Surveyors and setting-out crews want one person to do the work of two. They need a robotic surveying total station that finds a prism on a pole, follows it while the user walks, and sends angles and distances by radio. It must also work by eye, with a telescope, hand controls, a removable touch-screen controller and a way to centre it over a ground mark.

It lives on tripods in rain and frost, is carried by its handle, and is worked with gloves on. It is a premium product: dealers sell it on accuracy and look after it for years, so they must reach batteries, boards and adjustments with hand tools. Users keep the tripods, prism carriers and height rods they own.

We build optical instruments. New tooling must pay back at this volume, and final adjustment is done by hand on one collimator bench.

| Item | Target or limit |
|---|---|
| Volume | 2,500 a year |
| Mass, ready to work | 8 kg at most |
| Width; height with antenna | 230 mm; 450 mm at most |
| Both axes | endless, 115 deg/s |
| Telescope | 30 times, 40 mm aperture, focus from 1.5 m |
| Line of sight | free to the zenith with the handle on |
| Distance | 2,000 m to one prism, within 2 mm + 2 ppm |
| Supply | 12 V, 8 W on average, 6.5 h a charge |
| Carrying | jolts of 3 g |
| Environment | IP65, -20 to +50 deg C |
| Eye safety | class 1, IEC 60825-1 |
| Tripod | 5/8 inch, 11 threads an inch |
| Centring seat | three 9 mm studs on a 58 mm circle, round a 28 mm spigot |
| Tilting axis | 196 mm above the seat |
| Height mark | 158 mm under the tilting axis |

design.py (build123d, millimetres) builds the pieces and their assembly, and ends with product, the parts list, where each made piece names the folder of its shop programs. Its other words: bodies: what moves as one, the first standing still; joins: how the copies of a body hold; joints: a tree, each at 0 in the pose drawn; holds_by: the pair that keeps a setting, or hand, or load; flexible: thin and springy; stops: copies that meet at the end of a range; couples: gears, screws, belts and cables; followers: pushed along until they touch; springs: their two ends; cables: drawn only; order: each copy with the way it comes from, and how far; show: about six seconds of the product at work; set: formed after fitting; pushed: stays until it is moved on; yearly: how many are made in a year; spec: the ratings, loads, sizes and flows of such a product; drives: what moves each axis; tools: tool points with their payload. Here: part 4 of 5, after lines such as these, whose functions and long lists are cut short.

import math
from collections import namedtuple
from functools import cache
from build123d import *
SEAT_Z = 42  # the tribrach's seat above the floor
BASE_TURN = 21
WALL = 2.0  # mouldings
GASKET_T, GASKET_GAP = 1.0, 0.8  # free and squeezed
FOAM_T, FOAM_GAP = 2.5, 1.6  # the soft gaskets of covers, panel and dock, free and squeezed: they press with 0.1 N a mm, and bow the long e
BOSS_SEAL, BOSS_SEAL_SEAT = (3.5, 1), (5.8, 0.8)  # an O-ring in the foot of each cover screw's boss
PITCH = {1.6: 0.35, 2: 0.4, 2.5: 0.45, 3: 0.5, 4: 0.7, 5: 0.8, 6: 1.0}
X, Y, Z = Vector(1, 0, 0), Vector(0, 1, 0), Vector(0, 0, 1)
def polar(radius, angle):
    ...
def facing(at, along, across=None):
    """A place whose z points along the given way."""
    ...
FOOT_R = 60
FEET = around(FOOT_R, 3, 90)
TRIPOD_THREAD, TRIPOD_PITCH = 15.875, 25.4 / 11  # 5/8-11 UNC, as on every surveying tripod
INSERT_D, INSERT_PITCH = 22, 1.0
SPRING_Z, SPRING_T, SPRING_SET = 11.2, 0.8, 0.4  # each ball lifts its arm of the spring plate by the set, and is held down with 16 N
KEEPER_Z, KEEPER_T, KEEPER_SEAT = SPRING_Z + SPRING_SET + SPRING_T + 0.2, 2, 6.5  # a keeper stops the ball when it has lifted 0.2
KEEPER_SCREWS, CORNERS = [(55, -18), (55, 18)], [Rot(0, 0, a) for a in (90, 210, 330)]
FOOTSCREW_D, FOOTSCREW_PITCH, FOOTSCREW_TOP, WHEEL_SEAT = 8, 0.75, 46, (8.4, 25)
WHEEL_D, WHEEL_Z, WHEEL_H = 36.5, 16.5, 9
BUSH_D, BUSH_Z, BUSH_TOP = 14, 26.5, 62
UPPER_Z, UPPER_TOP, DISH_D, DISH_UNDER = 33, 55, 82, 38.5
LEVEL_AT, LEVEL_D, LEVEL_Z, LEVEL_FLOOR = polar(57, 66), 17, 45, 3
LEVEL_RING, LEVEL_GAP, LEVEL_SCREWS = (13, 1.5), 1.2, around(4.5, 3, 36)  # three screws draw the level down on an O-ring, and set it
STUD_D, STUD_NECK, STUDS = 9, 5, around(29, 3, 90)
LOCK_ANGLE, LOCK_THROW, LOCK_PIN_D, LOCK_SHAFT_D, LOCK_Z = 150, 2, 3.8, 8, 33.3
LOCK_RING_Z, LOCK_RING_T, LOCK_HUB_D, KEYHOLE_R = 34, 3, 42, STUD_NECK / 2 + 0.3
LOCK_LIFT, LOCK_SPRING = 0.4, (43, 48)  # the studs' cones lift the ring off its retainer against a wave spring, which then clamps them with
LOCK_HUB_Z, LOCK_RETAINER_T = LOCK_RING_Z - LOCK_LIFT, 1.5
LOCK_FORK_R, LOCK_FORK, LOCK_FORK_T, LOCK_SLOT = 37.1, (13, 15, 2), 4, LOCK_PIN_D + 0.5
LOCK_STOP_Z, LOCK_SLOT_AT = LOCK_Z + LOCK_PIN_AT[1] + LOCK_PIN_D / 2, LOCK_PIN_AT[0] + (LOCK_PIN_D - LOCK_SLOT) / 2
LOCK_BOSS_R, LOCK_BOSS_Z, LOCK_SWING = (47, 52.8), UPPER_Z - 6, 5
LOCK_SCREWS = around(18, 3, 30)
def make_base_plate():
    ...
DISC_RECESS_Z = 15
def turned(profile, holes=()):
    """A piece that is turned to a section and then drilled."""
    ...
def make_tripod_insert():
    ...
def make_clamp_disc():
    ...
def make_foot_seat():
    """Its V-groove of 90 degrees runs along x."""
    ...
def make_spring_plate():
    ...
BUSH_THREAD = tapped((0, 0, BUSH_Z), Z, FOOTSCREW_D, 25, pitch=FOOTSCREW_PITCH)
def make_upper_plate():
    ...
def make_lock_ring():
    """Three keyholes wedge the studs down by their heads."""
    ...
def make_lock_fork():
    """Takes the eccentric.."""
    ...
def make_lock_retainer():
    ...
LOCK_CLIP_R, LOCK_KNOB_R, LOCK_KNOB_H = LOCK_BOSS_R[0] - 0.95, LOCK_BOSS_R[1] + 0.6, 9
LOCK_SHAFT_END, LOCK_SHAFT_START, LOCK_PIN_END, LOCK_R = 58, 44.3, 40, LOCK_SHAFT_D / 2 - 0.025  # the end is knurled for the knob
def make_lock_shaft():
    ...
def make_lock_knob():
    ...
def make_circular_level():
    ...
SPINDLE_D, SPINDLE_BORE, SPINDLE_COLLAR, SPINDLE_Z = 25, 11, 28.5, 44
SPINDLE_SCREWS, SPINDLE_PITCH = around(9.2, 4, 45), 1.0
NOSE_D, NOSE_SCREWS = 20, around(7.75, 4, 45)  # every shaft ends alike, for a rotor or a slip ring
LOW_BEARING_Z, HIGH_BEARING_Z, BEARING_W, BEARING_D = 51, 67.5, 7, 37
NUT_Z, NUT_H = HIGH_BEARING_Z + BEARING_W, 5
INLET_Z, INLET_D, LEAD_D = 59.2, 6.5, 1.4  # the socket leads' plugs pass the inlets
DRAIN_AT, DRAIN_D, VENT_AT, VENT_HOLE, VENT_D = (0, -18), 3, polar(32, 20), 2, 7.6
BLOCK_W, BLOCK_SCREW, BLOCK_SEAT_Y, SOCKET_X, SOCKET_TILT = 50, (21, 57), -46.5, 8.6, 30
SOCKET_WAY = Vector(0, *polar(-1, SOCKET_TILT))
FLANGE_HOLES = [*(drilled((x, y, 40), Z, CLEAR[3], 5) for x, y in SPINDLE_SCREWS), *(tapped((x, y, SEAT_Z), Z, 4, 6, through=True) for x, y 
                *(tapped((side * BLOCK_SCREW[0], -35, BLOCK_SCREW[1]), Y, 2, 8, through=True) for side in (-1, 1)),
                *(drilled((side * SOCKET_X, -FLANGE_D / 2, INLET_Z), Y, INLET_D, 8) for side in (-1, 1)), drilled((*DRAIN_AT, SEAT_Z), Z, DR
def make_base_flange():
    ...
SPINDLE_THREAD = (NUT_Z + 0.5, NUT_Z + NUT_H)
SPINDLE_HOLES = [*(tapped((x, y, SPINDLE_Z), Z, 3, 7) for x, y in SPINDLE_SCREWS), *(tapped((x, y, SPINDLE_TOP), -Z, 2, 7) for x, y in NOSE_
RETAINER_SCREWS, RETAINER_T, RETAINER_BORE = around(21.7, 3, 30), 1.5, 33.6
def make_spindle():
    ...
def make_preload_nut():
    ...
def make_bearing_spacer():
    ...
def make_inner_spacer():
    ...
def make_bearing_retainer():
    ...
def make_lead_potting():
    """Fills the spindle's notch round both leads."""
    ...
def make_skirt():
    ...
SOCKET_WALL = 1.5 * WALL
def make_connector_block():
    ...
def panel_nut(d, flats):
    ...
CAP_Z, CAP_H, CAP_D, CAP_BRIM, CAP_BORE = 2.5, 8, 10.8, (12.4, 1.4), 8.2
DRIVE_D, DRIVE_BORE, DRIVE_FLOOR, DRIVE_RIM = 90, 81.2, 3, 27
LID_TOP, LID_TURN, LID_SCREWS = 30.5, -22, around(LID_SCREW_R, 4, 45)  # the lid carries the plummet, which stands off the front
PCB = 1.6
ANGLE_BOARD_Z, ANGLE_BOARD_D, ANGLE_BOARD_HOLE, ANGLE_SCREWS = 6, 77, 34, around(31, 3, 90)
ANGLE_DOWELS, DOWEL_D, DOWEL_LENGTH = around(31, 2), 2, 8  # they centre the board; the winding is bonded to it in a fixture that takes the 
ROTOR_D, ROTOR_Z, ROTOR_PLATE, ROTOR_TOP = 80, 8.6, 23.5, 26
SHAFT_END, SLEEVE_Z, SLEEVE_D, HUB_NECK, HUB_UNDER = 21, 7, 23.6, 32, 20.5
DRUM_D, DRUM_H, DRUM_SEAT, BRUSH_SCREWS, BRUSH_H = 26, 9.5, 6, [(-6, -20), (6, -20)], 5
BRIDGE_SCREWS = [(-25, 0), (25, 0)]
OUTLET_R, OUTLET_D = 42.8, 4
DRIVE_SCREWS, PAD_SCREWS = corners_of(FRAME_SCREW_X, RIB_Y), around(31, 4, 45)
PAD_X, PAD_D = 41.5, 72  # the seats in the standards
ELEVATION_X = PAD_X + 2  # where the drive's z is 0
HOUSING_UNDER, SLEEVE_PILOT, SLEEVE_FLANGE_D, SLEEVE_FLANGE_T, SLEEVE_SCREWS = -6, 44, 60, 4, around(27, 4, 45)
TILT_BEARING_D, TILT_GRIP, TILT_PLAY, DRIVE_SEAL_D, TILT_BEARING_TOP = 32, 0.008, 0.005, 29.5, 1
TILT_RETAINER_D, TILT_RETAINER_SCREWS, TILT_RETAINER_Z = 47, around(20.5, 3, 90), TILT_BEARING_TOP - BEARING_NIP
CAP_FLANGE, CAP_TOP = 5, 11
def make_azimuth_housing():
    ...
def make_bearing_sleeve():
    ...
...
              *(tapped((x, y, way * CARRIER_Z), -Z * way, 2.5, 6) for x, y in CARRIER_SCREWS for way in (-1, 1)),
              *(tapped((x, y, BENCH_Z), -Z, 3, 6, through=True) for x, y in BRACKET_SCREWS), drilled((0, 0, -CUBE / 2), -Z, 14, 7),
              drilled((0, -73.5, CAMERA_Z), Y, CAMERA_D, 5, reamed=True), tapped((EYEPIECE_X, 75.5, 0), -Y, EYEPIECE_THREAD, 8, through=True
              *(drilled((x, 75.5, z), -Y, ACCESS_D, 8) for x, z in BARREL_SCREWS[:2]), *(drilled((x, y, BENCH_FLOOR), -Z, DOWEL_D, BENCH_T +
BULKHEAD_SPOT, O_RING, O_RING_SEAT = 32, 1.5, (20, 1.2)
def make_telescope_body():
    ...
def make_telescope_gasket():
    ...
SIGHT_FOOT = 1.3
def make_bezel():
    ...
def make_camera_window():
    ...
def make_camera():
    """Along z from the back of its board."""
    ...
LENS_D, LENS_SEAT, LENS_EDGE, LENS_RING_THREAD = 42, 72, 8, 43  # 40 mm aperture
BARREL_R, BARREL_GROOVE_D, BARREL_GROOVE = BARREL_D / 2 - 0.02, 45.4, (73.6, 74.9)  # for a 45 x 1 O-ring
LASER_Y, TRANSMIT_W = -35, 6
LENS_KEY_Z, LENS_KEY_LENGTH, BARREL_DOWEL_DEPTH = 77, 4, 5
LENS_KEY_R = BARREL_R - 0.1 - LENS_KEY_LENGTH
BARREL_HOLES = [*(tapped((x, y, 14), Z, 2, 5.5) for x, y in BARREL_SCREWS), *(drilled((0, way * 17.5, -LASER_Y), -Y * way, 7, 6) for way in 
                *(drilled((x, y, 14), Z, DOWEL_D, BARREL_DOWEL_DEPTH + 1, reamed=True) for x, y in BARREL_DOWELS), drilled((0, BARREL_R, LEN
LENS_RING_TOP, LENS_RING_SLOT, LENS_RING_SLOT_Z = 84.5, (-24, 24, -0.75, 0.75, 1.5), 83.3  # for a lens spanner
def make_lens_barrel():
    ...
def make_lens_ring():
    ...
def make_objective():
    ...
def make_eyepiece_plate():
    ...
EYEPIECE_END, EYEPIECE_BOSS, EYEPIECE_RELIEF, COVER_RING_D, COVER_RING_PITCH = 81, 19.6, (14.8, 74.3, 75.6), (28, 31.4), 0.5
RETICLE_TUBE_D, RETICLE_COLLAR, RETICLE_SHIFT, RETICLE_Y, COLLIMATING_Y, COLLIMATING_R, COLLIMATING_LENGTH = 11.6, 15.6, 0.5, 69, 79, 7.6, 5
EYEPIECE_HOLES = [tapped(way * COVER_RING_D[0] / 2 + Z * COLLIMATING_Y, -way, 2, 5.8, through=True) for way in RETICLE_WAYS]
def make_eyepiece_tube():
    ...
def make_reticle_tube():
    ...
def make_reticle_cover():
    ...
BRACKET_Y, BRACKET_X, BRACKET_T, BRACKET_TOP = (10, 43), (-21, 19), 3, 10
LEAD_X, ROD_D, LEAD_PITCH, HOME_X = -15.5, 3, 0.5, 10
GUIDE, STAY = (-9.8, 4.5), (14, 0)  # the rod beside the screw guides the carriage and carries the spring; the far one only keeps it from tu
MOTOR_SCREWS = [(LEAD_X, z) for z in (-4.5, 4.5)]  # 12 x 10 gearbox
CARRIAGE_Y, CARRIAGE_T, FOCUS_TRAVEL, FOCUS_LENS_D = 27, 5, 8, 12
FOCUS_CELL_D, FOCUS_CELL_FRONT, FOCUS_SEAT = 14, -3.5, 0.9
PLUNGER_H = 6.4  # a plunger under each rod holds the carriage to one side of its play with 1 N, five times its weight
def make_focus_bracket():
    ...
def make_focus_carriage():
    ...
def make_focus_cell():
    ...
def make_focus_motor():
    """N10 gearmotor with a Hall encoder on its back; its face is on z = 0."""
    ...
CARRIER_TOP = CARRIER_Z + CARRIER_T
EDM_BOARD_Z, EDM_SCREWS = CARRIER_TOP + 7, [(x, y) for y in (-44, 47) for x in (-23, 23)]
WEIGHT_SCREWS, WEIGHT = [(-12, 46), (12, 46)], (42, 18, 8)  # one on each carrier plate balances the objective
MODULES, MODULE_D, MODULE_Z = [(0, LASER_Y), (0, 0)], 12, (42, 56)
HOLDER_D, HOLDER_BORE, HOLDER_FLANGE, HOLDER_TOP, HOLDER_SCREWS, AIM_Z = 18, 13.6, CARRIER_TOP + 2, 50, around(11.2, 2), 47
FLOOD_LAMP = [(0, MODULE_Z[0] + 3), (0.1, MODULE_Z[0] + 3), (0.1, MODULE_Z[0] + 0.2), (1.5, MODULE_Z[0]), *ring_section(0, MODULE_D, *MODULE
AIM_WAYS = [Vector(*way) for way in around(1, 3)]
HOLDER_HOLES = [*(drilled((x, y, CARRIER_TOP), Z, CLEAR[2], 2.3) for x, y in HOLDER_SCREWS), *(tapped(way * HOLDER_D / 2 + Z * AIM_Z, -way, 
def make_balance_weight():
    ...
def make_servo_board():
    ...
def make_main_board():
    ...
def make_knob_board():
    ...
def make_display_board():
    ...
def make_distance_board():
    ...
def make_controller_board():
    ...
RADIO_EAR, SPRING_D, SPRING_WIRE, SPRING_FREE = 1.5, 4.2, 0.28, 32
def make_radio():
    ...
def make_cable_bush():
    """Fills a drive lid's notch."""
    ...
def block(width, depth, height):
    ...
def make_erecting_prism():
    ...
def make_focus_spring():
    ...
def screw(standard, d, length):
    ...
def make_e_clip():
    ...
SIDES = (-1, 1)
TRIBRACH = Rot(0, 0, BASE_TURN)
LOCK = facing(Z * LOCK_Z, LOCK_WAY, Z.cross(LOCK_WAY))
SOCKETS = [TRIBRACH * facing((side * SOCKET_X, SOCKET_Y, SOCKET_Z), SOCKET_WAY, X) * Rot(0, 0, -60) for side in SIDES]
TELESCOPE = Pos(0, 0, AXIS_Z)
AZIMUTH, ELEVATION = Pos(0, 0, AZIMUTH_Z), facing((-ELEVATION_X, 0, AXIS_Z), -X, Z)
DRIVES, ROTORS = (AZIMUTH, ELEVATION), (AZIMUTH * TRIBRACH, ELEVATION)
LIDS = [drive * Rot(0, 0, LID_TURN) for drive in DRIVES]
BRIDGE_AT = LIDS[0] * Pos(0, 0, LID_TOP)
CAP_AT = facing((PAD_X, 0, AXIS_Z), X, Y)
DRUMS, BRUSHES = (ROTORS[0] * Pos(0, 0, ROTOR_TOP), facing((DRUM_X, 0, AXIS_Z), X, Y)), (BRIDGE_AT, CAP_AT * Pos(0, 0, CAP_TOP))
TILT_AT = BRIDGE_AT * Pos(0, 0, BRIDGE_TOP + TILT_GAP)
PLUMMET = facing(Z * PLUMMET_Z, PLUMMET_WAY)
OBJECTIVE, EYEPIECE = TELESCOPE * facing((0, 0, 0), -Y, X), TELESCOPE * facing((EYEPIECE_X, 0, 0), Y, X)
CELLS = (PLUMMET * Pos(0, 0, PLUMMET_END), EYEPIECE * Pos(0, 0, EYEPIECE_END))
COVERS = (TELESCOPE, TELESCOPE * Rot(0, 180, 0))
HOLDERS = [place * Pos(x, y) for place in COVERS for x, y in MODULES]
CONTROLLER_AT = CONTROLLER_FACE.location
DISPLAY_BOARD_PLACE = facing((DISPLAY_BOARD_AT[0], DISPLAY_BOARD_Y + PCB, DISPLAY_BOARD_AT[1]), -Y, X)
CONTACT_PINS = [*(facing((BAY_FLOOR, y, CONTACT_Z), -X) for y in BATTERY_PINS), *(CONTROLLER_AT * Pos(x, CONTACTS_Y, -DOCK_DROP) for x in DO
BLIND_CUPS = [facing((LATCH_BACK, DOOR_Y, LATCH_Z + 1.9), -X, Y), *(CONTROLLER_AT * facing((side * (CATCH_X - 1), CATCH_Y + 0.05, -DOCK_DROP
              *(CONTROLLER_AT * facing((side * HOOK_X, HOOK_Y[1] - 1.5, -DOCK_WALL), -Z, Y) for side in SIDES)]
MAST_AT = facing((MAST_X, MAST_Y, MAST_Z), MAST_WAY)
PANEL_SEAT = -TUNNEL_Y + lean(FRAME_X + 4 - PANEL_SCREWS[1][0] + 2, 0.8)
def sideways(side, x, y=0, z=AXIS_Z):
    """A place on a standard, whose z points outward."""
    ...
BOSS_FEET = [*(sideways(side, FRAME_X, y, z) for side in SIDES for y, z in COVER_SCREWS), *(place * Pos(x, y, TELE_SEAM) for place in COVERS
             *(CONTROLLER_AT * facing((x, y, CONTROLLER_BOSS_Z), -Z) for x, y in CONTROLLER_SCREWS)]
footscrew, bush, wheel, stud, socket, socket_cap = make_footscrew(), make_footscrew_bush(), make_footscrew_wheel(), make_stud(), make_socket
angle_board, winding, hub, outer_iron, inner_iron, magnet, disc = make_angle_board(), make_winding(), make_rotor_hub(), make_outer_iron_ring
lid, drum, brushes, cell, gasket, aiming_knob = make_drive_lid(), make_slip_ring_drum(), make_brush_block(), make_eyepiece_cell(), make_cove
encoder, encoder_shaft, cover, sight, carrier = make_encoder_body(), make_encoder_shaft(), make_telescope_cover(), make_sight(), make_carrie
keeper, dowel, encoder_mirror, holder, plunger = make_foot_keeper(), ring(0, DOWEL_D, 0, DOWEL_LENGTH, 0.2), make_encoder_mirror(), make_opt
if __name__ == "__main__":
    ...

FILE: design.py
    inner_25, outer_25, inner_20, outer_20 = ring(SPINDLE_D, 28.8, 0, BEARING_W), ring(28.85, BEARING_D, 0, BEARING_W), ring(20, 23.8, 0, BEARING_W), ring(23.85, TILT_BEARING_D, 0, BEARING_W)
    seal, short_spacer, long_spacer = turned(lip_seal(SHOULDER_D, TILT_BEARING_D)), ring(2.2, 4.3, DRIVE_FLOOR, ANGLE_BOARD_Z), ring(2.7, 4.5, CARRIER_TOP, EDM_BOARD_Z)
    ocular, sight_rod, catch_cup, grommet = lens(OCULAR_D - 0.05, 13, 0.6), ring(0, 4.95, -15.5, 15.5), make_catch_cup(), ring(LEAD_D, INLET_D + 0.3, 0, 4, 0.3)
    socket_nut, cable_bush, contact_pin = panel_nut(9, 11), make_cable_bush(), ring(0, CONTACT_D, 0, CONTACT_LENGTH, 0.2)
    telescope_gasket, o_ring, knob_seal = make_telescope_gasket(), Torus((TRUNNION_PILOT + O_RING) / 2, O_RING / 2), Torus((KNOB_BUSH_D + KNOB_SEAL) / 2, KNOB_SEAL / 2)
    boss_seal, blind_cup, access_plug, guide_rod = Torus(sum(BOSS_SEAL) / 2, BOSS_SEAL[1] / 2), make_blind_cup(), ring(0, ACCESS_D + 0.8, 0, 3, 0.3), ring(0, ROD_D, 0, 32, 0.3)
    foot_seat, contact_pad, prism_stop, drive_seal = make_foot_seat(), turned(CONTACT_PAD), ring(0, DOWEL_D, 0, PRISM_STOP_LENGTH, 0.2), turned(lip_seal(SHOULDER_D, DRIVE_SEAL_D))
    weight, down = make_balance_weight(), Rot(180, 0, 0)
    assembly = Compound(children=[
        TRIBRACH * make_base_plate(),  # Base plate-1
        TRIBRACH * make_tripod_insert(),  # Tripod insert-1
        TRIBRACH * Pos(0, 0, SPRING_Z) * make_spring_plate(),  # Spring plate-1
        TRIBRACH * make_clamp_disc(),  # Clamp disc-1
        *[TRIBRACH * corner * Pos(FOOT_R, 0) * foot_seat for corner in CORNERS],  # Foot seat
        *[TRIBRACH * Pos(x, y) * footscrew for x, y in FEET],  # Footscrew
        *[TRIBRACH * corner * Pos(0, 0, KEEPER_Z) * keeper for corner in CORNERS],  # Foot keeper
        *[TRIBRACH * corner * Pos(x, y, KEEPER_SEAT) * down * screw("ISO4762", 2.5, 8) for corner in CORNERS for x, y in KEEPER_SCREWS],  # Keeper screw
        *[TRIBRACH * Pos(x, y, WHEEL_Z) * wheel for x, y in FEET],  # Footscrew wheel
        *[TRIBRACH * Pos(x, y) * bush for x, y in FEET],  # Footscrew bush
        TRIBRACH * make_upper_plate(),  # Upper plate-1
        TRIBRACH * Pos(*LEVEL_AT, LEVEL_Z + LEVEL_GAP) * make_circular_level(),  # Circular level-1
        TRIBRACH * Pos(*LEVEL_AT, LEVEL_Z + LEVEL_GAP / 2) * Torus(sum(LEVEL_RING) / 2, LEVEL_RING[1] / 2),  # Level O-ring-1
        *[TRIBRACH * Pos(*LEVEL_AT, LEVEL_Z - LEVEL_FLOOR) * Pos(x, y) * down * screw("ISO4762", 2, 8) for x, y in LEVEL_SCREWS],  # Level screw
        TRIBRACH * ring(*LOCK_SPRING, LOCK_RING_Z + LOCK_RING_T, DISH_UNDER),  # Lock spring-1
        TRIBRACH * Pos(0, 0, LOCK_RING_Z) * make_lock_ring(),  # Lock ring-1
        TRIBRACH * Rot(0, 0, LOCK_ANGLE) * Pos(LOCK_FORK_R, LOCK_SLOT_AT, LOCK_RING_Z - LOCK_FORK_T) * make_lock_fork(),  # Lock fork-1
        TRIBRACH * Pos(0, 0, LOCK_HUB_Z - LOCK_RETAINER_T) * make_lock_retainer(),  # Lock retainer-1
        *[TRIBRACH * Pos(x, y, LOCK_HUB_Z - LOCK_RETAINER_T) * down * screw("ISO7045", 2.5, 6) for x, y in LOCK_SCREWS],  # Lock screw
        LOCK * make_lock_shaft(),  # Lock shaft-1
        LOCK * Pos(0, 0, LOCK_CLIP_R + 0.03) * Rot(0, 0, 90) * make_e_clip(),  # Lock clip-1
        LOCK * ring(8.4, 14, LOCK_BOSS_R[1], LOCK_KNOB_R),  # Lock washer-1
        LOCK * Pos(0, 0, LOCK_KNOB_R) * make_lock_knob(),  # Lock knob-1
        LOCK * Pos(0, 0, LOCK_SHAFT_END + 1.8) * screw("ISO4762", 2.5, 6),  # Lock knob screw-1
        TRIBRACH * make_base_flange(),  # Base flange-1
        Pos(0, 0, 40.5) * ring(0, SPINDLE_BORE - 0.05, 0, 1.5),  # Plummet window-1
        *[TRIBRACH * Pos(x, y, SEAT_Z) * stud for x, y in STUDS],  # Stud
        TRIBRACH * make_spindle(),  # Spindle-1
        *[TRIBRACH * Pos(x, y, 40) * down * screw("ISO4762", 3, 10) for x, y in SPINDLE_SCREWS],  # Spindle screw
        TRIBRACH * make_connector_block(),  # Connector block-1
        *[TRIBRACH * facing((side * BLOCK_SCREW[0], BLOCK_SEAT_Y, BLOCK_SCREW[1]), -Y) * screw("ISO4762", 2, 16) for side in SIDES],  # Block screw
        *[place * socket for place in SOCKETS],  # Socket
        *[place * Pos(0, 0, -SOCKET_WALL) * socket_nut for place in SOCKETS],  # Socket nut
        *[TRIBRACH * facing((side * SOCKET_X, -38.1, INLET_Z), Y) * grommet for side in SIDES],  # Inlet grommet
        *[drive * Pos(0, -OUTLET_R) * cable_bush for drive in DRIVES],  # Cable bush
        *[place * Pos(0, 0, CAP_Z) * socket_cap for place in SOCKETS],  # Socket cap
        *[Pos(0, 0, z) * inner_25 for z in (LOW_BEARING_Z, HIGH_BEARING_Z)],  # Azimuth inner ring
        *[Pos(0, 0, z) * outer_25 for z in (LOW_BEARING_Z, HIGH_BEARING_Z)],  # Azimuth outer ring
        Pos(0, 0, LOW_BEARING_Z + BEARING_W) * make_bearing_spacer(),  # Bearing spacer-1
        Pos(0, 0, LOW_BEARING_Z + BEARING_W) * make_inner_spacer(),  # Inner spacer-1
        Pos(0, 0, LOW_BEARING_Z - RETAINER_T) * make_bearing_retainer(),  # Bearing retainer-1
        *[Pos(x, y, LOW_BEARING_Z - RETAINER_T) * down * screw("ISO7045", 2, 6) for x, y in RETAINER_SCREWS],  # Retainer screw
        Pos(0, 0, LOW_BEARING_Z - SEAL_W - 0.2) * turned(lip_seal(SPINDLE_COLLAR, RETAINER_BORE)),  # Spindle seal-1
        TRIBRACH * make_lead_potting(),  # Lead potting-1
        AZIMUTH * Pos(*VENT_AT, DRIVE_FLOOR) * ring(0, VENT_D, 0, 0.3),  # Vent membrane-1
        Pos(0, 0, NUT_Z) * make_preload_nut(),  # Preload nut-1
        Location() * make_skirt(),  # Skirt-1
        AZIMUTH * make_bearing_sleeve(),  # Bearing sleeve-1
        AZIMUTH * make_azimuth_housing(),  # Azimuth housing-1
        *[AZIMUTH * Pos(x, y, DRIVE_FLOOR) * screw("ISO10642", 3, 12) for x, y in SLEEVE_SCREWS],  # Sleeve screw
        *[Pos(x, y, FRAME_BOTTOM) * down * screw("ISO10642", 3, 8) for x, y in DRIVE_SCREWS],  # Housing screw
        ELEVATION * make_elevation_housing(),  # Elevation housing-1
        *[drive * Pos(x, y, ANGLE_BOARD_Z + PCB - DOWEL_LENGTH) * dowel for drive in DRIVES for x, y in ANGLE_DOWELS],  # Board dowel
        *[drive * Pos(x, y) * short_spacer for drive in DRIVES for x, y in ANGLE_SCREWS],  # Short spacer
        *[drive * Pos(0, 0, ANGLE_BOARD_Z) * angle_board for drive in DRIVES],  # Angle board
        *[drive * Pos(x, y, ANGLE_BOARD_Z + PCB) * screw("ISO7045", 2, 8) for drive in DRIVES for x, y in ANGLE_SCREWS],  # Angle board screw
        *[drive * winding for drive in DRIVES],  # Winding
        *[rotor * hub for rotor in ROTORS],  # Rotor hub
        *[rotor * outer_iron for rotor in ROTORS],  # Outer iron ring
        *[rotor * inner_iron for rotor in ROTORS],  # Inner iron ring
        *[rotor * magnet for rotor in ROTORS],  # Magnet ring
        *[rotor * disc for rotor in ROTORS],  # Code disc
        *[rotor * encoder_mirror for rotor in ROTORS],  # Encoder mirror
        *[ELEVATION * Pos(x, y, ROTOR_TOP) * screw("ISO4762", 2, 10) for x, y in NOSE_SCREWS],  # Rotor screw
        *[place * lid for place in LIDS],  # Drive lid
        *[place * Pos(x, y, LID_TOP) * screw("ISO7045", 2, 8) for place in LIDS for x, y in LID_SCREWS],  # Lid screw
        *[place * drum for place in DRUMS],  # Slip ring drum
        *[DRUMS[0] * Pos(x, y, DRUM_SEAT) * screw("ISO4762", 2, 16) for x, y in NOSE_SCREWS],  # Long drum screw
        *[DRUMS[1] * Pos(x, y, DRUM_SEAT) * screw("ISO4762", 2, 12) for x, y in NOSE_SCREWS],  # Short drum screw
        *[place * brushes for place in BRUSHES],  # Brush block
        *[place * Pos(x, y, BRUSH_H) * screw("ISO7045", 2, 8) for place in BRUSHES for x, y in BRUSH_SCREWS],  # Brush screw
        BRIDGE_AT * make_plummet_bridge(),  # Plummet bridge-1
        *[BRIDGE_AT * Pos(x, y, BRIDGE_FOOT) * screw("ISO10642", 3, 8) for x, y in BRIDGE_SCREWS],  # Bridge screw
        BRIDGE_AT * facing((0, BRIDGE_Y[1], BRIDGE_AXIS), -Y, X) * make_plummet_mirror(),  # Plummet mirror-1
        BRIDGE_AT * facing((BRIDGE_POST, MIRROR_SCREW_Y, BRIDGE_AXIS), X) * screw("ISO4026", 3, BRIDGE_POST - MIRROR_FLAT),  # Mirror screw-1
        TILT_AT * make_tilt_sensor(),  # Tilt sensor-1
        *[TILT_AT * Pos(x, y, TILT_FOOT) * screw("ISO4762", 2.5, 8) for x, y in TILT_SCREWS],  # Tilt sensor screw
        *[TILT_AT * Pos(x, y, TILT_FOOT) * screw("ISO4026", 2, TILT_FOOT + TILT_GAP) for x, y in TILT_JACKS],  # Jack screw
        PLUMMET * make_plummet_tube(),  # Plummet tube-1
        PLUMMET * Pos(0, 0, PLUMMET_LENS_Z) * lens(6.95, 3, 0.5),  # Plummet lens-1
        PLUMMET * Pos(0, 0, PLUMMET_SEAT - (GASKET_T - GASKET_GAP) / 2) * ring(PLUMMET_D, 15.5, 0, GASKET_T),  # Plummet washer-1
        PLUMMET * Pos(0, 0, RETICLE_SEAT) * make_reticle_cell(),  # Reticle cell-1
        PLUMMET * Pos(0, 0, RETICLE_SEAT) * ring(0, RETICLE_D, 1.5, 3),  # Plummet reticle-1
        *[PLUMMET * facing(way * (RETICLE_CELL_D / 2 + 3) + Z * RETICLE_SCREW_Z, way) * screw("ISO4026", 2, 3) for way in RETICLE_WAYS],  # Reticle screw
        EYEPIECE * ring(0, 9.4, RETICLE_Y, RETICLE_Y + 1.5),  # Reticle-1
        *[place * cell for place in CELLS],  # Eyepiece cell
        *[place * Pos(0, 0, OCULAR_Z) * ocular for place in CELLS],  # Ocular
        CELLS[0] * Pos(0, 0, FOCUS_RING_Z) * make_plummet_ring(),  # Plummet ring-1
        CELLS[1] * Pos(0, 0, FOCUS_RING_Z) * make_eyepiece_ring(),  # Eyepiece ring-1
        Location() * make_frame(),  # Frame-1
        *[sideways(side, TRUNNION_X - O_RING_SEAT[1] / 2) * o_ring for side in SIDES],  # Trunnion O-ring
        sideways(-1, TRUNNION_X) * make_drive_trunnion(),  # Drive trunnion-1
        sideways(1, TRUNNION_X) * make_ring_trunnion(),  # Ring trunnion-1
        *[sideways(side, TRUNNION_X + TRUNNION_FLANGE[1]) * Pos(x, y) * screw("ISO10642", 3, 8) for side in SIDES for x, y in TRUNNION_SCREWS],  # Trunnion screw
        *[sideways(side, BEARING_X) * inner_20 for side in SIDES],  # Elevation inner ring
        *[sideways(side, BEARING_X) * outer_20 for side in SIDES],  # Elevation outer ring
        sideways(-1, BEARING_X - SEAL_W - 0.2) * drive_seal,  # Drive seal-1
        sideways(1, BEARING_X - SEAL_W - 0.2) * seal,  # Trunnion seal-1
        ELEVATION * Pos(0, 0, TILT_BEARING_TOP) * make_elevation_retainer(),  # Elevation retainer-1
        *[ELEVATION * Pos(x, y, TILT_BEARING_TOP + RETAINER_T) * screw("ISO7045", 2, 6) for x, y in TILT_RETAINER_SCREWS],  # Elevation retainer screw
        sideways(-1, BEARING_X + BEARING_W) * ring(NOSE_D + 0.1, SLEEVE_D, 0, ELEVATION_X + SLEEVE_Z - BEARING_X - BEARING_W),  # Distance ring-1
        sideways(1, BEARING_X + BEARING_W) * ring(26.5, 31.5, 0, 1),  # Wave spring-1
        CAP_AT * make_bearing_cap(),  # Bearing cap-1
        *[sideways(side, PAD_X + CAP_FLANGE) * Pos(x, y) * screw("ISO10642", 3, 10) for side in SIDES for x, y in PAD_SCREWS],  # Pad screw
        sideways(-1, BOARD_X, *BOARD_AT) * make_servo_board(),  # Servo board-1
        sideways(1, BOARD_X, *BOARD_AT) * make_main_board(),  # Main board-1
        *[sideways(side, BOARD_X + PCB, *BOARD_AT) * Pos(x, y) * screw("ISO7045", 3, 6) for side in SIDES for x, y in BOARD_SCREWS],  # Board screw
        sideways(1, BOARD_X, 0, RADIO_SCREWS[0][1]) * make_radio(),  # Radio-1
        *[sideways(1, BOARD_X + RADIO_EAR, y, z) * screw("ISO7045", 3, 6) for y, z in RADIO_SCREWS],  # Radio screw
        facing((0, PANEL_FLOOR, 0), -Y, X) * make_panel_gasket(),  # Panel gasket-1
        Location() * make_front_panel(),  # Front panel-1
        *[facing((x, PANEL_SEAT, z), Y) * screw("TAPPING", 2.2, 8) for x, z in PANEL_SCREWS],  # Panel screw
        Location() * make_keypad(),  # Keypad-1
        Location() * make_display(),  # Display-1
        DISPLAY_BOARD_PLACE * make_display_board(),  # Display board-1
        *[facing((x, DISPLAY_BOARD_Y + PCB, z), Y) * screw("TAPPING", 2.2, 6.5) for x, z in DISPLAY_SCREWS],  # Display screw
        facing((0, DOCK_FLOOR + FOAM_T, 0), -Y, X) * make_dock_gasket(),  # Dock gasket-1
        Location() * make_dock(),  # Dock-1
        *[facing((x, DOCK_SEAT_Y, z), Y) * screw("ISO4762", 3, 8) for x, z in DOCK_SCREWS],  # Dock screw
        CONTROLLER_AT * make_dock_contacts(),  # Dock contacts-1
        *[CONTROLLER_AT * Pos(x, CONTACTS_Y, -DOCK_DROP) * down * contact_pad for x in DOCK_PINS],  # Contact pad
        *[sideways(1, side * (FRAME_X + FOAM_T / 2) - FOAM_T / 2, 0, 0) * gasket for side in SIDES],  # Cover gasket
        Location() * make_knob_cover(),  # Knob cover-1
        Location() * make_battery_cover(),  # Battery cover-1
        Location() * make_left_guard(),  # Left guard-1
        Location() * make_right_guard(),  # Right guard-1
        Location() * make_left_trim(),  # Left trim-1
        Location() * make_right_trim(),  # Right trim-1
        *[sideways(side, SCREW_SEAT_X, y, z) * screw("ISO4762", 3, 25) for side in SIDES for y, z in COVER_SCREWS],  # Cover screw
        *[place * Pos(0, 0, BOSS_SEAL_SEAT[1] / 2) * boss_seal for place in BOSS_FEET],  # Boss O-ring

        sideways(-1, KNOB_BOARD_X - PCB, *KNOB_BOARD_AT) * make_knob_board(),  # Knob board-1
        *[sideways(-1, KNOB_BOARD_X - PCB, y, z) * down * screw("TAPPING", 2.9, 9.5) for y, z in KNOB_BOARD_SCREWS],  # Knob board screw
        *[sideways(-1, KNOB_BOARD_X, knob.y, knob.z) * encoder for knob in KNOBS],  # Encoder body
        *[sideways(-1, KNOB_BOARD_X, knob.y, knob.z) * encoder_shaft for knob in KNOBS],  # Encoder shaft
        *[sideways(-1, knob.root - 0.8 - KNOB_SEAL_SEAT[1] / 2, knob.y, knob.z) * knob_seal for knob in KNOBS],  # Knob O-ring
        sideways(-1, FOCUS_KNOB.root, FOCUS_KNOB.y, FOCUS_KNOB.z) * make_focus_knob(),  # Focus knob-1
        *[sideways(-1, knob.root, knob.y, knob.z) * aiming_knob for knob in KNOBS[1:]],  # Aiming knob
        Location() * make_trigger_key(),  # Trigger key-1
        Location() * make_battery_contacts(),  # Battery contacts-1
        *[place * contact_pin for place in CONTACT_PINS],  # Contact pin
        Location() * make_battery(),  # Battery-1
        Location() * make_battery_strap(),  # Battery strap-1
        Location() * make_battery_door(),  # Battery door-1
        sideways(1, DOOR_SEAL_X, 0, 0) * make_door_seal(),  # Door seal-1
        Location() * hinge_leaf(DOOR_LAND, (0, 2, 4), COVER_STAKES),  # Fixed leaf-1
        Location() * hinge_leaf(DOOR_LEAF_X, (1, 3), DOOR_STAKES),  # Door leaf-1
        Location() * make_door_latch(),  # Door latch-1
        sideways(1, LATCH_BACK - LATCH_SPRING_H, DOOR_Y, LATCH_Z) * ring(4.3, 8, 0, LATCH_SPRING_H),  # Latch spring washer-1
        sideways(1, LATCH_BACK - LATCH_SPRING_H, DOOR_Y, LATCH_Z) * make_latch_washer(),  # Latch washer-1
        sideways(1, LATCH_BACK - LATCH_SPRING_H - LATCH_FLOOR, DOOR_Y, LATCH_Z) * down * screw("TAPPING", 2.2, 6.5),  # Latch screw-1
        *[place * blind_cup for place in BLIND_CUPS],  # Blind cup
        MAST_AT * make_antenna_socket(),  # Antenna socket-1
        MAST_AT * Pos(0, 0, 2) * panel_nut(6.35, 8),  # Antenna nut-1
        MAST_AT * make_antenna(),  # Antenna-1
        Location() * make_left_leg(),  # Left leg-1
        Location() * make_right_leg(),  # Right leg-1
        *[facing((side * HANDLE_SCREW[0], HANDLE_HEAD_Y, HANDLE_SCREW[1]), -Y) * screw("ISO7380", 6, 16) for side in SIDES],  # Handle screw
        Pos(0, GRIP_Y, GRIP_Z) * make_handle_bar(),  # Handle bar-1
        *[sideways(side, LEG_OUT, GRIP_Y, GRIP_Z) * screw("ISO4762", 5, 16) for side in SIDES],  # Bar screw
        Location() * make_left_handle_cap(),  # Left handle cap-1
        Location() * make_right_handle_cap(),  # Right handle cap-1
        *[sideways(side, CAP_SEAT_X, *CAP_SCREW) * down * screw("ISO4762", 2.5, 8) for side in SIDES],  # Cap screw
        Location() * make_left_handle_guard(),  # Left handle guard-1
        Location() * make_right_handle_guard(),  # Right handle guard-1
        *[sideways(side, GUARD_SEAT_X, *GUARD_SCREW) * screw("ISO4762", 3, 20) for side in SIDES],  # Guard screw
        Location() * make_left_handle_trim(),  # Left handle trim-1
        Location() * make_right_handle_trim(),  # Right handle trim-1
        Location() * make_front_grip(),  # Front grip-1
        Location() * make_rear_grip(),  # Rear grip-1
        facing((0, GRIP_SEAT_Y, GRIP_Z), -Y) * screw("TAPPING", 2.9, 25),  # Grip screw-1
        CONTROLLER_AT * make_controller_back(),  # Controller back-1
        CONTROLLER_AT * make_controller_front(),  # Controller front-1
        CONTROLLER_AT * Pos(0, 0, CONTROLLER_SEAM - RIM_FOAM_GAP) * make_controller_gasket(),  # Controller gasket-1
        *[CONTROLLER_AT * Pos(side * CATCH_CUP_X, CATCH_Y, WALL) * catch_cup for side in SIDES],  # Catch cup
        *[CONTROLLER_AT * Pos(x, y, CONTROLLER_SEAT) * down * screw("TAPPING", 2.9, 9.5) for x, y in CONTROLLER_SCREWS],  # Controller screw
        CONTROLLER_AT * make_controller_contacts(),  # Controller contacts-1
        CONTROLLER_AT * make_controller_screen(),  # Controller screen-1
        CONTROLLER_AT * make_controller_keypad(),  # Controller keypad-1
        CONTROLLER_AT * Pos(0, 0, CONTROLLER_BOARD_Z) * make_controller_board(),  # Controller board-1
        *[CONTROLLER_AT * Pos(x, y, CONTROLLER_BOARD_Z) * down * screw("TAPPING", 2.2, 6.5) for x, y in CONTROLLER_BOARD_SCREWS],  # Controller board screw
        TELESCOPE * make_telescope_body(),  # Telescope body-1
        *[place * telescope_gasket for place in COVERS],  # Telescope gasket
        *[place * cover for place in COVERS],  # Telescope cover
        *[place * Pos(x, y, TELE_SCREW_Z) * screw("ISO4762", 2.5, 10) for place in COVERS for x, y in TELE_SCREWS],  # Telescope screw
        *[place * Pos(0, 0, SIGHT_Z) * sight for place in COVERS],  # Sight
        *[place * facing((0, 0, SIGHT_Z + SIGHT_AXIS), Y) * sight_rod for place in COVERS],  # Sight rod
        *[place * Pos(x, y, SIGHT_Z + SIGHT_FOOT) * screw("TAPPING", 2.2, 6.5) for place in COVERS for x, y in SIGHT_SCREWS],  # Sight screw
        TELESCOPE * make_bezel(),  # Bezel-1
        TELESCOPE * make_camera_window(),  # Camera window-1
        OBJECTIVE * Pos(0, CAMERA_Z, 49) * make_camera(),  # Camera-1
        OBJECTIVE * make_lens_barrel(),  # Lens barrel-1
        OBJECTIVE * Pos(0, 0, sum(BARREL_GROOVE) / 2) * Torus((BARREL_GROOVE_D + 1) / 2, 0.5),  # Barrel O-ring-1
        *[TELESCOPE * facing((x, 71, z), Y) * access_plug for x, z in BARREL_SCREWS[:2]],  # Access plug
        *[OBJECTIVE * Pos(x, y, -BULKHEAD_Y[1]) * down * screw("ISO7045", 2, 8) for x, y in BARREL_SCREWS],  # Barrel screw
        *[OBJECTIVE * Pos(x, y, BARREL_DOWEL_DEPTH - BULKHEAD_Y[0] - DOWEL_LENGTH) * dowel for x, y in BARREL_DOWELS],  # Barrel dowel
        OBJECTIVE * facing((0, LENS_KEY_R, LENS_KEY_Z), Y) * ring(0, DOWEL_D, 0, LENS_KEY_LENGTH, 0.2),  # Objective key-1
        OBJECTIVE * Pos(0, 0, LENS_SEAT) * make_objective(),  # Objective-1
        OBJECTIVE * make_lens_ring(),  # Lens ring-1
        TELESCOPE * facing((0, -LENS_SEAT, 0), Y, X) * block(TRANSMIT_W, TRANSMIT_W, LENS_SEAT + LASER_Y + TRANSMIT_W / 2),  # Transmit mirror-1
        TELESCOPE * Pos(0, 0, -CUBE / 2) * block(CUBE, CUBE, CUBE),  # Beam splitter-1
        TELESCOPE * make_erecting_prism(),  # Erecting prism-1
        *[TELESCOPE * Pos(x, y, BENCH_FLOOR - BENCH_T) * prism_stop for x, y in PRISM_STOPS],  # Prism stop
        TELESCOPE * make_eyepiece_plate(),  # Eyepiece plate-1
        EYEPIECE * make_eyepiece_tube(),  # Eyepiece tube-1
        EYEPIECE * make_reticle_tube(),  # Reticle tube-1
        *[EYEPIECE * facing(way * (COLLIMATING_R + COLLIMATING_LENGTH) + Z * COLLIMATING_Y, way) * screw("ISO4026", 2, COLLIMATING_LENGTH) for way in RETICLE_WAYS],  # Collimating screw
        EYEPIECE * make_reticle_cover(),  # Reticle cover-1
        TELESCOPE * make_focus_bracket(),  # Focus bracket-1
        *[TELESCOPE * Pos(x, y, BENCH_Z + 2.5) * screw("ISO10642", 3, 8) for x, y in BRACKET_SCREWS],  # Bracket screw
        *[TELESCOPE * facing((x, BRACKET_Y[0] + 0.5, z), Y) * guide_rod for x, z in (GUIDE, STAY)],  # Guide rod
        TELESCOPE * facing((GUIDE[0], BRACKET_Y[0] + BRACKET_T, GUIDE[1]), Y) * make_focus_spring(),  # Focus spring-1
        TELESCOPE * Pos(0, CARRIAGE_Y, 0) * make_focus_carriage(),  # Focus carriage-1
        *[TELESCOPE * Pos(x, CARRIAGE_Y + CARRIAGE_T / 2, z - ROD_D / 2) * plunger for x, z in (GUIDE, STAY)],  # Plunger
        TELESCOPE * facing((STAY[0], 0, STAY[1]), Y) * ring(ROD_D + 0.1, 5, BRACKET_Y[0] + BRACKET_T, CARRIAGE_Y - FOCUS_TRAVEL),  # Stop sleeve-1
        TELESCOPE * facing((0, CARRIAGE_Y, 0), Y) * make_focus_cell(),  # Focus cell-1
        TELESCOPE * facing((0, CARRIAGE_Y, 0), Y) * ring(0, FOCUS_LENS_D - 0.05, FOCUS_SEAT, FOCUS_SEAT + 3),  # Focus lens-1
        TELESCOPE * facing((LEAD_X, BRACKET_Y[1], 0), -Y, Z) * make_focus_motor(),  # Focus motor-1
        TELESCOPE * facing((LEAD_X, BRACKET_Y[1], 0), -Y, Z) * ring(0, 3, -4.9, 29, 0.3),  # Focus screw-1
        *[TELESCOPE * facing((x, BRACKET_Y[1] - BRACKET_T, z), -Y) * screw("ISO4762", 1.6, 5) for x, z in MOTOR_SCREWS],  # Motor screw
        TELESCOPE * Pos(HOME_X, BRACKET_Y[0] + BRACKET_T + 2.5, BENCH_Z + 2.5) * block(4, 5, 5),  # Home switch-1
        *[TELESCOPE * Pos(0, 0, z) * carrier for z in (CARRIER_Z, -CARRIER_TOP)],  # Carrier plate
        *[place * Pos(x, y, CARRIER_TOP) * screw("ISO4762", 2.5, 8) for place in COVERS for x, y in CARRIER_SCREWS],  # Carrier screw
        *[place * holder for place in HOLDERS],  # Optic holder
        *[place * Pos(x, y, HOLDER_FLANGE) * screw("ISO4762", 2, 5) for place in HOLDERS for x, y in HOLDER_SCREWS],  # Holder screw
        *[place * facing(way * HOLDER_D / 2 + Z * AIM_Z, way) * screw("ISO4026", 2, 3) for place in HOLDERS for way in AIM_WAYS],  # Aiming screw
        HOLDERS[0] * ring(0, MODULE_D, *MODULE_Z, 0.3),  # Laser-1
        HOLDERS[1] * ring(0, MODULE_D, *MODULE_Z, 0.3),  # Receiver-1
        HOLDERS[2] * turned(FLOOD_LAMP),  # Tracker laser-1
        HOLDERS[3] * ring(0, MODULE_D, *MODULE_Z, 0.3),  # Tracker-1
        *[TELESCOPE * Pos(x, y) * long_spacer for x, y in EDM_SCREWS],  # Long spacer
        TELESCOPE * Pos(0, 0, EDM_BOARD_Z) * make_distance_board(),  # Distance board-1
        *[TELESCOPE * Pos(x, y, EDM_BOARD_Z + PCB) * screw("ISO4762", 2.5, 12) for x, y in EDM_SCREWS],  # Distance board screw
        *[place * Pos(0, WEIGHT_SCREWS[0][1], CARRIER_Z) * down * weight for place in COVERS],  # Balance weight
        *[place * Pos(x, y, CARRIER_TOP) * screw("ISO4762", 2.5, 8) for place in COVERS for x, y in WEIGHT_SCREWS],  # Weight screw
    ])


# ---------------------------------------------------------------- the product
CAST, BAR, STAINLESS, BRASS, SHELL, NYLON = "aluminium A380", "aluminium 6061-T6", "stainless steel 303", "brass C360", "ASA", "PA6-GF30"
SILVER, DARK_PAINT = "#c6c6c4 paint", "#36373a paint"
GREY, MID_GREY, DARK, YELLOW, CASE_GREY = "#8d8c89 plastic", "#828386 plastic", "#3d3f43 plastic", "#f0b820 plastic", "#726e67 plastic"


def thread(male, d, pitch, start, end):
    return {"male": male, "d": d, "pitch": pitch, "from": list(start), "to": list(end)}


def on_axis(male, d, pitch, z0, z1):
    return thread(male, d, pitch, (0, 0, z0), (0, 0, z1))


def threads_of(holes):
    return [thread(False, hole.thread, hole.pitch, hole.at, hole.at + hole.along * hole.thread_depth) for hole in holes if hole.thread]


def unit(name, material, finish, grams, **more):
    return {"bought": name, "material": material, "finish": finish, "grams": grams, **more}


MADE = {
    (CAST, DARK_PAINT): ["Base plate", "Upper plate"],
    (CAST, SILVER): ["Frame", "Left leg", "Right leg", "Telescope body", "Bezel"],
    (BAR, "aluminium"): ["Azimuth housing", "Elevation housing", "Drive lid", "Rotor hub", "Handle bar"],
    (BAR, "#303134 paint"): ["Clamp disc", "Base flange", "Skirt", "Plummet bridge", "Plummet tube", "Eyepiece tube", "Focus bracket"],
    (BAR, "#141416 paint"): ["Lens barrel", "Lens ring", "Eyepiece cell", "Reticle cell", "Optic holder", "Focus cell", "Reticle tube", "Reticle cover"],
    ("aluminium 5052-H32", "aluminium"): ["Carrier plate"],
    (BRASS, "brass"): ["Focus carriage", "Balance weight"],
    (BRASS, "#1c1c1e paint"): ["Footscrew bush", "Tripod insert"],
    (STAINLESS, "stainless steel"): ["Lock shaft", "Stud", "Preload nut", "Bearing spacer", "Inner spacer", "Latch washer"],
    ("stainless steel 304", "stainless steel"): ["Lock ring", "Lock fork", "Lock retainer", "Bearing retainer", "Elevation retainer", "Focus spring"],
    ("stainless steel 420", "stainless steel"): ["Spindle", "Drive trunnion", "Ring trunnion", "Footscrew", "Foot seat"],
    ("stainless steel 430", "stainless steel"): ["Bearing cap", "Bearing sleeve"],
    ("free-cutting steel 11SMnPb30", "blackened steel"): ["Outer iron ring", "Inner iron ring"],
    ("spring steel", "#2e2f31 paint"): ["Spring plate"],
    ("structural steel S355", "#2e2f31 paint"): ["Foot keeper"],
    (NYLON, "#2c2d30 plastic"): ["Footscrew wheel", "Lock knob", "Connector block", "Sight"],
    (SHELL, GREY): ["Knob cover", "Battery cover", "Battery door", "Front panel", "Dock", "Blind cup"],
    (SHELL, MID_GREY): ["Telescope cover", "Eyepiece plate"],
    (SHELL, DARK): ["Left guard", "Right guard", "Left handle guard", "Right handle guard", "Left handle cap", "Right handle cap", "Front grip", "Rear grip", "Focus knob", "Aiming knob", "Door latch", "Plummet ring", "Eyepiece ring"],
    (SHELL, YELLOW): ["Left trim", "Right trim", "Left handle trim", "Right handle trim"],
    ("PC-ABS", CASE_GREY): ["Controller back", "Controller front", "Catch cup"],
    ("silicone", "#5d6166 rubber"): ["Keypad", "Controller keypad"],
    ("silicone", "black rubber"): ["Socket cap", "Trigger key"],
    ("rubber EPDM", "black rubber"): ["Telescope gasket"],
    ("foam", "black rubber"): ["Cover gasket", "Panel gasket", "Dock gasket"],
    ("FR4", "green"): ["Angle board", "Servo board", "Main board", "Knob board", "Display board", "Distance board", "Controller board"],
}
THREADS = {
    "Tripod insert": [on_axis(True, INSERT_D, INSERT_PITCH, 16, SPRING_Z - 1), on_axis(False, TRIPOD_THREAD, TRIPOD_PITCH, 0.3, 16)],
    "Clamp disc": [on_axis(False, INSERT_D, INSERT_PITCH, DISC_RECESS_Z, SPRING_Z + SPRING_T)],
    "Footscrew": [on_axis(True, FOOTSCREW_D, FOOTSCREW_PITCH, FOOTSCREW_TOP, BUSH_Z)],
    "Footscrew bush": threads_of([BUSH_THREAD]),
    "Stud": [on_axis(True, 4, PITCH[4], 6, 1.5)],
    "Base flange": threads_of(FLANGE_HOLES),
    "Spindle": [on_axis(True, SPINDLE_D, SPINDLE_PITCH, *SPINDLE_THREAD), *threads_of(SPINDLE_HOLES)],
    "Preload nut": [on_axis(False, SPINDLE_D, SPINDLE_PITCH, 0, NUT_H)],
    "Plummet bridge": threads_of(BRIDGE_HOLES),
    "Plummet tube": [on_axis(True, PLUMMET_D, 0.75, 9, 18), on_axis(False, CELL_THREAD, CELL_PITCH, PLUMMET_END, PLUMMET_END - 7), *threads_of(PLUMMET_HOLES)],
    "Eyepiece tube": [on_axis(True, EYEPIECE_THREAD, 0.75, 68, EYEPIECE_RELIEF[1]), on_axis(True, COVER_RING_D[0], COVER_RING_PITCH, EYEPIECE_END, PLATE_Y), *threads_of(EYEPIECE_HOLES)],
    "Reticle cover": [on_axis(False, COVER_RING_D[0], COVER_RING_PITCH, EYEPIECE_END, PLATE_Y)],
    "Reticle tube": [on_axis(False, CELL_THREAD, CELL_PITCH, EYEPIECE_END, EYEPIECE_END - 7)],
    "Eyepiece cell": [on_axis(True, CELL_THREAD, CELL_PITCH, -6, 0)],
    "Telescope body": threads_of([*BODY_HOLES, *trunnion_seat_holes(-1), *trunnion_seat_holes(1)]),
    "Lens barrel": [on_axis(False, LENS_RING_THREAD, 0.75, 85, 80), *threads_of(BARREL_HOLES)],
    "Lens ring": [on_axis(True, LENS_RING_THREAD, 0.75, LENS_SEAT + LENS_EDGE + 0.3, LENS_RING_SLOT_Z)],
    "Optic holder": threads_of(HOLDER_HOLES),
}
STANDARD = {
    "ISO4762 M1.6x5": ["Motor screw"], "ISO4762 M2x5": ["Holder screw"], "ISO4762 M2x8": ["Level screw"], "ISO4762 M2x10": ["Rotor screw"], "ISO4762 M2x12": ["Short drum screw"], "ISO4762 M2x16": ["Long drum screw", "Block screw"],
    "ISO4762 M2.5x6": ["Lock knob screw"], "ISO4762 M2.5x8": ["Tilt sensor screw", "Keeper screw", "Cap screw", "Carrier screw", "Weight screw"], "ISO4762 M2.5x10": ["Telescope screw"], "ISO4762 M2.5x12": ["Distance board screw"],
    "ISO4762 M3x8": ["Dock screw"], "ISO4762 M3x10": ["Spindle screw"], "ISO4762 M3x20": ["Guard screw"], "ISO4762 M3x25": ["Cover screw"], "ISO4762 M5x16": ["Bar screw"], "ISO7380 M6x16": ["Handle screw"],
    "ISO7045 M2x6": ["Retainer screw", "Elevation retainer screw"], "ISO7045 M2x8": ["Angle board screw", "Lid screw", "Brush screw", "Barrel screw"], "ISO7045 M2.5x6": ["Lock screw"], "ISO7045 M3x6": ["Board screw", "Radio screw"],
    "ISO10642 M3x8": ["Housing screw", "Trunnion screw", "Bracket screw", "Bridge screw"], "ISO10642 M3x10": ["Pad screw"], "ISO10642 M3x12": ["Sleeve screw"],
    "ISO4026 M2x3": ["Reticle screw", "Aiming screw", "Jack screw"], "ISO4026 M2x5": ["Collimating screw"], "ISO4026 M3x5": ["Mirror screw"],
    "TAPPING 2.2x8": ["Panel screw"], "TAPPING 2.2x6.5": ["Display screw", "Latch screw", "Controller board screw", "Sight screw"], "TAPPING 2.9x9.5": ["Knob board screw", "Controller screw"], "TAPPING 2.9x25": ["Grip screw"],
    "ISO2338 2x4": ["Objective key"], "ISO2338 2x6": ["Prism stop"], "ISO2338 2x8": ["Board dowel", "Barrel dowel"], "ISO2338 3x32": ["Guide rod"], "DIN6799 7": ["Lock clip"], "BEARING 6804": ["Elevation inner ring", "Elevation outer ring"],
}
MOTOR, SLIP_RING, HINGE = "frameless ironless three-phase torque motor 12 V, 24 ohm, 40 poles, 0.2 N m peak", "through-bore slip ring, 8 ways 2 A", "stainless hinge 40 mm, with 2.2 mm holes and a knurled drive-in pin"

ENCODER = "contactless Hall rotary encoder 3.3 V, 12 mm, 6 mm D shaft with an IP67 shaft seal, 10 million turns"
PACK = "lithium-ion battery pack 11.1 V 5 Ah with protection, thermistor and pull loop"
FOCUS_MOTOR, AXIS_BEARING = "N10 gear motor 6 V 360 rpm, threaded M3 shaft, with Hall encoder", "angular contact ball bearing 71805 P4, 25 degrees, 25 x 37 x 7, with non-contact seals"
# Wave washers and spring pins are drawn at their fitted height, the washers flat
UNITS = {
    "Circular level": unit("circular level 17 mm, 8 minutes, in a brass mount", "glass", "#b9c96a plastic", 6, threads=[thread(False, 2, PITCH[2], (x, y, 0), (x, y, 5)) for x, y in LEVEL_SCREWS]),
    "Level O-ring": {"bought": "ORING 13x1.5", "finish": "black rubber"},
    "Lock spring": unit("split wave spring washer 43 x 48 x 0.8, 4 waves, 2.5 free, 200 N at 1.5 mm", "stainless spring steel 301", "stainless steel", 2.3),
    "Azimuth inner ring": unit(AXIS_BEARING, "steel", "steel", 9),
    "Azimuth outer ring": unit(AXIS_BEARING, "steel", "steel", 12),
    "Socket": unit("push-pull socket, 6 pins, 12 V 2 A, M9 x 0.5", "brass", "chrome", 6, threads=[on_axis(True, 9, 0.5, 0, -5)]),
    "Socket nut": unit("socket nut M9 x 0.5", "brass", "chrome", 0.7, threads=[on_axis(False, 9, 0.5, 0, -2)]),
    "Trunnion O-ring": {"bought": "ORING 16x1.5", "finish": "black rubber"},
    "Knob O-ring": {"bought": "ORING 7x1", "finish": "black rubber"},
    "Boss O-ring": {"bought": "ORING 3.5x1", "finish": "black rubber"},
    "Barrel O-ring": {"bought": "ORING 45x1", "finish": "black rubber"},
    "Access plug": unit("rubber stopper for a 7 mm hole", "rubber EPDM", "black rubber", 0.2),
    "Door seal": unit("self-adhesive closed-cell EPDM foam strip 2.5 x 3", "foam", "black rubber", 0.4),
    "Controller gasket": unit("self-adhesive closed-cell EPDM foam strip 2 x 2", "foam", "black rubber", 0.3),
    "Inlet grommet": unit("slit rubber grommet for a 6.5 mm hole and a 1.4 mm lead", "rubber EPDM", "black rubber", 0.2),
    "Cable bush": unit("slit rubber edge grommet 4 x 4 x 3.5, for a 2.2 mm lead", "rubber EPDM", "black rubber", 0.1),
    "Contact pin": unit("gold-plated spring contact pin 2 x 8, pressed to 7, 5 A", "brass", "brass", 0.2),
    "Contact pad": unit("gold-plated target pin 2 x 7 with a flat 4 mm head, 5 A", "brass", "brass", 0.3),
    "Lock washer": unit("light wave spring washer 8.4 x 14, 1.6 free, 20 N at 0.6 mm", "spring steel", "blackened steel", 0.2),
    "Latch spring washer": unit("light wave spring washer 4.3 x 8, 1.2 free, 8 N at 0.6 mm", "spring steel", "blackened steel", 0.1),
    "Winding": unit(MOTOR, "copper", "copper", 32),
    "Magnet ring": unit(MOTOR, "steel", "#55565a paint", 75),
    "Code disc": unit("glass encoder disc 56 mm, absolute code", "glass", "clear", 8),
    "Encoder mirror": unit("front-surface ring mirror 32 x 54 x 1", "glass", "chrome", 3.7),
    "Short spacer": unit("solder-on spacer 2.2 x 4.3 x 3", "steel", "zinc steel", 0.3),
    "Long spacer": unit("solder-on spacer 2.7 x 4.5 x 7", "steel", "zinc steel", 0.6),
    "Slip ring drum": unit(SLIP_RING, "brass", "brass", 14),
    "Brush block": unit(SLIP_RING, "PBT", "black plastic", 3),
    "Trunnion seal": unit("springless low-friction lip seal 23.5 x 32 x 2, 3 N mm of drag", "rubber NBR", "black rubber", 0.6),
    "Drive seal": unit("springless low-friction lip seal 23.5 x 29.5 x 2, 3 N mm of drag", "rubber NBR", "black rubber", 0.4),
    "Spindle seal": unit("springless low-friction lip seal 28.5 x 33.6 x 2, 4 N mm of drag", "rubber NBR", "black rubber", 0.4),
    "Lead potting": unit("neutral-cure silicone potting compound, 0.1 ml", "silicone", "black rubber", 0.1),
    "Vent membrane": unit("self-adhesive pressure vent 7.6 mm, a membrane on a polyester ring, IP67", "PET", "white plastic", 0.02),
    "Distance ring": unit("distance ring 20 x 23.6 x 6", "steel", "steel", 6),
    "Wave spring": unit("wave spring washer for a 32 mm bearing, 2.5 free, 30 N at 1 mm", "spring steel", "blackened steel", 0.6),
    "Tilt sensor": unit("two-axis liquid tilt sensor, 5 V, 5.4 minutes", "aluminium", "#202022 paint", 38, threads=[thread(False, 2, PITCH[2], (x, y, TILT_FOOT), (x, y, 0)) for x, y in TILT_JACKS]),
    "Plummet mirror": unit("rod mirror 10 mm, 45 degrees, with a flat", "glass", "clear", 2),
    "Plummet lens": unit("achromat 7 mm, f 20", "glass", "clear", 0.3),
    "Plummet window": unit("plane window 11 x 1.5, coated", "glass", "clear", 0.4),
    "Plummet washer": unit("sealing washer 12 x 15.5 x 1", "rubber EPDM", "black rubber", 0.1),
    "Reticle": unit("glass reticle 9.4 x 1.5", "glass", "clear", 0.3),
    "Plummet reticle": unit("glass reticle 6 x 1.5", "glass", "clear", 0.1),
    "Ocular": unit("three-lens eyepiece 8 x 13, f 8.8", "glass", "#10151c plastic", 1.6),
    "Objective": unit("achromat 42 mm, f 120 within 2%, coated, with a key notch", "glass", "#0b1018 plastic", 40),
    "Transmit mirror": unit("square prism bar 6 x 6 x 40 with a dichroic X-cube end, 905 and 850 nm", "glass", "clear", 3.6),
    "Beam splitter": unit("dichroic X-cube 18 mm, 905 nm up, 850 nm down", "glass", "clear", 15),
    "Erecting prism": unit("erecting prism, 12 mm offset, 46 mm glass path", "glass", "clear", 20),
    "Focus lens": unit("negative achromat 12 mm, f -50", "glass", "clear", 1),
    "Sight rod": unit("collimator sight lens 5 x 31", "glass", "clear", 1.5),
    "Camera window": unit("black cover glass 1 mm", "glass", "#0c0c0e plastic", 0.7),
    "Camera": unit("USB camera module 3 megapixels, f 23, 5 V", "aluminium", "#2a1a30 plastic", 12),
    "Laser": unit("pulsed laser diode module 905 nm, class 1, 5 V, focusable, with a reference fibre port", "brass", "brass", 6),
    "Receiver": unit("avalanche photodiode receiver module 5 V with gain input, peak output, constant-fraction discriminator and a shuttered reference fibre port, chip 7.2 mm behind its face", "brass", "brass", 6),
    "Tracker laser": unit("VCSEL flood illuminator module 850 nm, class 1, 5 V, modulated, no lens, emitter 3 mm behind its face, 4 degree cone", "brass", "brass", 6),
    "Tracker": unit("tracker image sensor module 850 nm, 5 V, chip 4.8 x 3.6, 7.2 mm behind its face, 200 frames a second, with spot-finding processor", "aluminium", "#202022 paint", 5),
    "Plunger": unit("spring plunger M3 x 6 with ball, 1 N", "stainless steel", "stainless steel", 0.2, threads=[on_axis(True, 3, PITCH[3], -0.4, -PLUNGER_H)]),
    "Stop sleeve": unit("spacer sleeve 3.1 x 5 x 6", "brass", "brass", 0.6),
    "Focus motor": unit(FOCUS_MOTOR, "steel", "steel", 10, threads=[thread(False, 1.6, PITCH[1.6], (z, 0, 0), (z, 0, -3.5)) for _, z in MOTOR_SCREWS]),
    "Focus screw": unit(FOCUS_MOTOR, "steel", "steel", 1.6, threads=[on_axis(True, 3, LEAD_PITCH, 29, 1)]),
    "Home switch": unit("optical proximity sensor 5 V", "PBT", "black plastic", 0.3),
    "Radio": unit("radio module 2.4 GHz, 5 V 0.5 W", "steel", "zinc steel", 14),
    "Antenna socket": unit("SMA bulkhead socket, sealed, with O-ring", "brass", "brass", 3, threads=[on_axis(True, 6.35, 25.4 / 36, 8.5, -1)]),
    "Antenna nut": unit("SMA nut 1/4-36", "brass", "brass", 0.4, threads=[on_axis(False, 6.35, 25.4 / 36, 0, -2)]),
    "Antenna": unit("rubber whip antenna 2.4 GHz, SMA", "TPU", "#232325 plastic", 18, threads=[on_axis(False, 6.35, 25.4 / 36, 2, 9)]),
    "Display": unit("graphic LCD module 3.3 V, 32 x 21", "glass", "#59622c plastic", 7),
    "Controller screen": unit("TFT touch screen module 4.7 inch with frame memory, QSPI, 5 V", "glass", "#14181e plastic", 85),
    "Encoder body": unit(ENCODER, "zinc", "zinc steel", 3),
    "Encoder shaft": unit(ENCODER, "aluminium", "aluminium", 1.3),
    "Battery": unit(PACK, "ABS", "#2a2a2c plastic", 349),
    "Battery strap": unit(PACK, "webbing", "#f0b820 plastic", 1),
    "Battery contacts": unit("contact pin holder, 3 ways", "PBT", "black plastic", 3),
    "Dock contacts": unit("contact pad holder, 5 ways", "PBT", "black plastic", 3),
    "Controller contacts": unit("contact pin holder, 5 ways", "PBT", "black plastic", 3),
    "Fixed leaf": unit(HINGE, "stainless steel", "stainless steel", 2.6),
    "Door leaf": unit(HINGE, "stainless steel", "stainless steel", 2.1),
}


def copies(name, count, first=1):
    return [f"{name}-{k}" for k in range(first, first + count)]


def each(*names, k=1):
    return [f"{name}-{k}" for name in names]


def put(what, way=None, travel=40, **more):
    what = what if isinstance(what, list) else [what]
    return {"put": what, **({"from": list(way), "travel": travel} if way is not None else {}), **more}


def built(name, steps, way, travel):
    """A group that is built aside, and put in."""
    return [{"group": name, "steps": steps}, put(f"@{name}", way, travel)]


def within(steps):
    return [name for step in steps for name in (within(step["steps"]) if "group" in step else step["put"]) if name[0] != "@"]


def stator_steps(k, up):
    board = [put(f"Angle board-{k}"), put(copies("Short spacer", 3, 3 * k - 2), -up, 10), put(f"Winding-{k}", up, 20)]
    return [put(copies("Board dowel", 2, 2 * k - 1), up), *built(f"stator {k}", board, up, 40), put(copies("Angle board screw", 3, 3 * k - 2), up)]


def rotor_steps(k, up):
    return built(f"rotor {k}", [put(f"Rotor hub-{k}"), *(put(name, -up, 25) for name in each("Encoder mirror", "Code disc", "Inner iron ring", "Outer iron ring", "Magnet ring", k=k))], up, 40)


def lid_steps(k, up):
    return [put(f"Drive lid-{k}", up), put(copies("Lid screw", 4, 4 * k - 3), up), put(f"Cable bush-{k}", up, 10)]


def cell_steps(k, grip, way):
    return built(f"eyepiece {k}", [put(f"Eyepiece cell-{k}"), put(f"Ocular-{k}", way, 20), put(grip, way, 15)], way, 20)


def holder_steps(k, module, up):
    aiming = [put(f"Aiming screw-{3 * k - 2 + n}", Vector(way.X * up.Z, way.Y), 5) for n, way in enumerate(AIM_WAYS)]
    return [*built(f"holder {k}", [put(f"Optic holder-{k}"), put(f"{module}-1", up, 15), *aiming], up, 15), put(copies("Holder screw", 2, 2 * k - 1), up, 30)]


def cover_steps(k, up):
    sight = built(f"sight {k}", [put(f"Sight-{k}"), put(f"Sight rod-{k}", Y, 35)], up, 10)
    return [put(f"Telescope gasket-{k}", up, 20), *built(f"telescope cover {k}", [put(f"Telescope cover-{k}"), *sight, put(copies("Sight screw", 2, 2 * k - 1), up, 20),
            put(copies("Boss O-ring", 4, 4 * k + 5), -up, 10)], up, 30), put(copies("Telescope screw", 4, 4 * k - 3), up, 45)]


def guard_steps(hand, first, out):
    screws = copies("Cover screw", 4, first)
    return [put([screws[0], screws[3]], out), put(f"{hand} guard-1", out, 35), put(screws[1:3], out)]


def contact_steps(holder, way, travel):
    return built(holder.lower(), [put(f"{holder}-1"), put(PINS[holder], -way if holder == "Dock contacts" else way, 10)], way, travel)


def leg_steps(hand, k, out):
    return [*built(f"{hand} leg", [put(f"{hand} leg-1"), put(f"{hand} handle cap-1", -out, 20), put(f"Cap screw-{k}", -out, 20)], out, 30), put(f"Bar screw-{k}", out, 25),
            *built(f"{hand} handle guard", [put(f"{hand} handle guard-1"), put(f"{hand} handle trim-1", out, 45)], out, 45), put(f"Guard screw-{k}", out, 30)]


PINS = {"Battery contacts": copies("Contact pin", 3), "Dock contacts": copies("Contact pad", 5), "Controller contacts": copies("Contact pin", 5, 4)}
FRONT = Vector(*polar(1, BASE_TURN - 90), 0)
SOCKET_OUT = SOCKET_WAY.rotate(Axis.Z, BASE_TURN)
